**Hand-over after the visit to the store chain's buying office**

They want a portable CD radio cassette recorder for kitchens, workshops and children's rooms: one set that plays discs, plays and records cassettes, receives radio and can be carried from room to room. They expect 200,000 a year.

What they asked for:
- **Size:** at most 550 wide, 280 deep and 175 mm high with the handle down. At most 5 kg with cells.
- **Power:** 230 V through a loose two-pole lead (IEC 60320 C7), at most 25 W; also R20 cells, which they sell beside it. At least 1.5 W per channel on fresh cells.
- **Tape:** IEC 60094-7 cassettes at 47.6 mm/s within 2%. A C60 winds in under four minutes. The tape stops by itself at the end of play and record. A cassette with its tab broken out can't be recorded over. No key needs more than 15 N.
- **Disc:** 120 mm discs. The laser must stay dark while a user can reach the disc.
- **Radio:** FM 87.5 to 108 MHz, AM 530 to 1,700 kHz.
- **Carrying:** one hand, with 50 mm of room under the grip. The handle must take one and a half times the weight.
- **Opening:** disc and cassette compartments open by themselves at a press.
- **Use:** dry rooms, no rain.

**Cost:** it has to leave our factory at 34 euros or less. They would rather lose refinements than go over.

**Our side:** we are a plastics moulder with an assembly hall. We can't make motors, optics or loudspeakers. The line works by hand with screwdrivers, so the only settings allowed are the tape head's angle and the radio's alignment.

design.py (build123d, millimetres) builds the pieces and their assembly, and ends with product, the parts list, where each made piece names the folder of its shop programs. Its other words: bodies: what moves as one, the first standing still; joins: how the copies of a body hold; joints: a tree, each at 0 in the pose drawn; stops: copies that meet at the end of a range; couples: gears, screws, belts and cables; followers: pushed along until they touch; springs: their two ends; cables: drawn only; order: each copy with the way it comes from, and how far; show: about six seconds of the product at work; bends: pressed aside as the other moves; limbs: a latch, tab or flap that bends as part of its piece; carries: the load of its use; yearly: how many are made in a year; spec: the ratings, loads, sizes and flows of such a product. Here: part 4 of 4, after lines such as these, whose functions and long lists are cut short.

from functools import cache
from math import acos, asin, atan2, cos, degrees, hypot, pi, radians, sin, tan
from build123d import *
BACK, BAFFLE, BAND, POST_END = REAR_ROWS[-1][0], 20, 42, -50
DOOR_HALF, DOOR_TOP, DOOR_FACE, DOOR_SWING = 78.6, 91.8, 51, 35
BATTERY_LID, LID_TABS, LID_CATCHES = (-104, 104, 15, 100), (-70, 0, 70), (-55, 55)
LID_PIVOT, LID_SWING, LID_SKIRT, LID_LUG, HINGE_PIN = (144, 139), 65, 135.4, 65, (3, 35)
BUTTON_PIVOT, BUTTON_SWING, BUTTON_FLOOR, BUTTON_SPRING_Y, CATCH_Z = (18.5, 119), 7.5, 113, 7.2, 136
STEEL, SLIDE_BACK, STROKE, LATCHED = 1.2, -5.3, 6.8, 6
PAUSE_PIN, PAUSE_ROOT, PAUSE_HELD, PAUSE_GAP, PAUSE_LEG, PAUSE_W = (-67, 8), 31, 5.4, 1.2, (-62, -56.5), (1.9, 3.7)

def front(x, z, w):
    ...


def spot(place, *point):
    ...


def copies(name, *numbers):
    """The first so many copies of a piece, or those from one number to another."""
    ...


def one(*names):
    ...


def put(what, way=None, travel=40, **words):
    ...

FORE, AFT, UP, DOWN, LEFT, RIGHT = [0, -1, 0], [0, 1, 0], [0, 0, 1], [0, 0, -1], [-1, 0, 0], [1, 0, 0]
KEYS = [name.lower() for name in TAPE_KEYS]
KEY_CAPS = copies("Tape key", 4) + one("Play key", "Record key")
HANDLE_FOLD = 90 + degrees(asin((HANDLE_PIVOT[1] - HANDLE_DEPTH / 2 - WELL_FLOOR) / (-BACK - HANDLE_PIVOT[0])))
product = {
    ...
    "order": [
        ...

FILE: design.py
        {"group": "deck", "steps": [
            put("Deck frame-1"), put("Capstan bush-1", AFT), put("Swing arm-1", AFT), put("Swing spring-1", AFT), put("Axle pin-6", AFT), put("@latch", AFT), *[put(f"@{key}", AFT) for key in KEYS],
            put(copies("Leaf switch", 2) + copies("Switch leaves", 2), AFT), put(one("Stop switch", "Stop switch plunger"), AFT), put(copies("Switch screw", 2) + ["Switch screw-4"], AFT),
            put("Slide cover-1", AFT), put(copies("Cover screw", 4), AFT), put("@flywheel", AFT, 60), put("Trip cam-1", FORE), put("@head", FORE), put(one("Erase head", "Pause arm"), FORE),
            *[put(name, FORE) for name in ("Base washer-1", "Clutch spring-2", "Cap washer-1", "Cap screw-1", "@pinch", "Pivot pin-1", "Record blocker-1", "Blocker spring-1", "Cap washer-2")], put(copies("Slide screw", 6), AFT),
            put("@clutch", AFT, 60), put("Pinion-1", FORE), put("Idler-1", FORE), put(copies("Reel", 2), FORE), put(copies("Reel spring", 2), FORE), put(copies("Axle pin", 4), FORE),
            put(one("Tape motor", "Motor pulley"), AFT), put(copies("Motor screw", 2), AFT), put(one("Capstan belt", "Reel belt"), in_place="wound"), put(KEY_CAPS[:5], UP), put(KEY_CAPS[5], UP)]},
        {"group": "display", "steps": [put("Display board-1"), put("Display-1", FORE), put(copies("Key switch", 4) + copies("Key switch plunger", 4), FORE), put("CD keys-1", FORE), put(copies("Key bar screw", 2), AFT)]},
        {"group": "face", "steps": [
            put("Front shell-1"), put(copies("Speaker", 2), AFT, 90), put(copies("Speaker screw", 8), AFT, 90), put("@display", AFT, 100), put(copies("Display screw", 4), AFT, 100),
            put("Cassette holder-1", AFT, 100), put("Cassette-1", FORE), put("Door spring-1", path=[[9.5, 0, 0], [0, -50, 0]]), put("Cassette door-1", FORE), put(copies("Door screw", 4), AFT, 100),
            put(one("Door window", "Display window", "Left grille", "Right grille"), FORE)]},
        {"group": "front", "steps": [put("@deck"), put("@face", FORE, 100, aside={"Stop slide-1": [0, 0, -STROKE], "Tape key-2": [0, 0, -STROKE]}), put(copies("Deck screw", 4), AFT, 70)]},
        {"group": "clamp", "steps": [put("Disc clamp-1"), put("Clamp magnet-1", UP)]},
        {"group": "lid", "steps": [put("CD lid-1"), put("@clamp", DOWN), put("Clamp ring-1", DOWN), put(copies("Ring screw", 2), DOWN)]},
        {"group": "drive", "steps": [put(one("CD drive", "Pick-up", "Turntable")), put(["Drive mount-1", "Drive mount-3"], FORE), put(["Drive mount-2", "Drive mount-4"], AFT)]},
        {"group": "well", "steps": [
            put("Disc well-1"), put("@drive", DOWN), put(copies("Mount washer", 4), DOWN), put(copies("Mount screw", 4), DOWN), put(["Leaf switch-3", "Lid switch leaves-1"], DOWN), put("Switch screw-3", DOWN),
            put("Disc-1", UP), put("Lid spring-1", UP), put("@lid", UP, 50), put("Hinge pin-1", LEFT, 60), put("Hinge pin-2", RIGHT, 60),
            put("Lid button-1", FORE, 50), put("Hinge pin-3", RIGHT, 70), put("Return spring-6", FORE)]},
        {"group": "main", "steps": [
            put("Main board-1"), put("Heat sink-1", FORE), put(copies("Spring washer", 2), AFT), put(copies("Sink screw", 2), AFT),
            put("Amplifier-1", FORE), put("Spring washer-3", UP, 10), put("Sink screw-3", UP, 10),
            put(copies("Control", 2) + copies("Control shaft", 2), FORE), put(one("Function switch", "Function lever"), FORE), put(one("Phone socket", "Power lamp"), FORE)]},
        {"group": "tuner", "steps": [put("Tuner board-1"), put(one("Tuning capacitor", "Tuning shaft"), FORE), put("Ferrite aerial-1", FORE)]},
        {"group": "minus", "steps": [put("Cell contact-1"), put("Cell spring-1", RIGHT)]}, {"group": "bridge", "steps": [put("Cell bridge-1"), put("Cell spring-2", LEFT)]},
        put("Rear shell-1"), *[put(name, AFT, 50) for name in ("@minus", "Cell contact-2", "@bridge")],
        put(one("Transformer", "Mains inlet", "Power board"), FORE, 200), put(copies("Supply screw", 4) + copies("Power screw", 2), FORE, 200), put("Inlet boot-1", FORE, 200),
        put("@tuner", FORE, 90), put(copies("Tuner screw", 3), FORE, 90), put("Tuning drum-1", path=[[0, -5, 0], [0, 0, -7.5], [0, -70, 0]]), put("Drum screw-1", FORE, 70),
        put("Drum plate-1", FORE), put(copies("Plate screw", 2), FORE), put("Tuning window-1", UP),
        put("Handle-1", FORE, 100), put("@well", FORE, 200), put(copies("Well screw", 2), AFT),
        put("@main", path=[[0, 0, -4], [0, -70, 0]]), put(copies("Main screw", 6), FORE, 70), put(one("Volume knob", "Tone knob", "Function knob"), UP),
        put("@front", FORE, 100), put(copies("Cabinet screw", 6), AFT, 160), put(one("Aerial base", "Aerial rod"), AFT), put("Aerial screw-1", AFT),
        *[put(cell, AFT, 50) for cell in copies("Cell", 6)],
        put("Battery lid-1", turn={"at": spot(front(0, BATTERY_LID[2], BACK + 2.5)), "axis": LEFT, "angle": 20}, path=[[0, 3, 6], [0, 40, 0]])],

    "show": [
        {"move": {"handle": HANDLE_FOLD, "aerial": 55, "tuning": 60, "stop": STROKE}, "seconds": 0.9}, {"move": {"button": BUTTON_SWING}, "seconds": 0.2},
        {"move": {"lid": LID_SWING, "door": DOOR_SWING}, "seconds": 1}, {"move": {"lid": 0, "door": 0}, "seconds": 1},
        {"move": {"button": 0, "stop": 0, "function": 14}, "seconds": 0.3}, {"light": True, "seconds": 0.1}, {"move": {"disc": 720, "sled": 20}, "seconds": 0.4},
        {"move": {"function": -7, "play": LATCHED}, "seconds": 0.5},
        {"move": {"motor": 7200, "roller": -250, "volume": 90}, "seconds": 1.6, "steady": True},  # the capstan turns the roller
        {"move": {"pause": PAUSE_HELD}, "seconds": 0.4}],
    "carries": [{"on": ["Handle-1"], "newtons": 80, "way": UP}],
    "spec": {"size": [500, 243, None], "grams": 4100, "volts": 230, "watts": 20}}
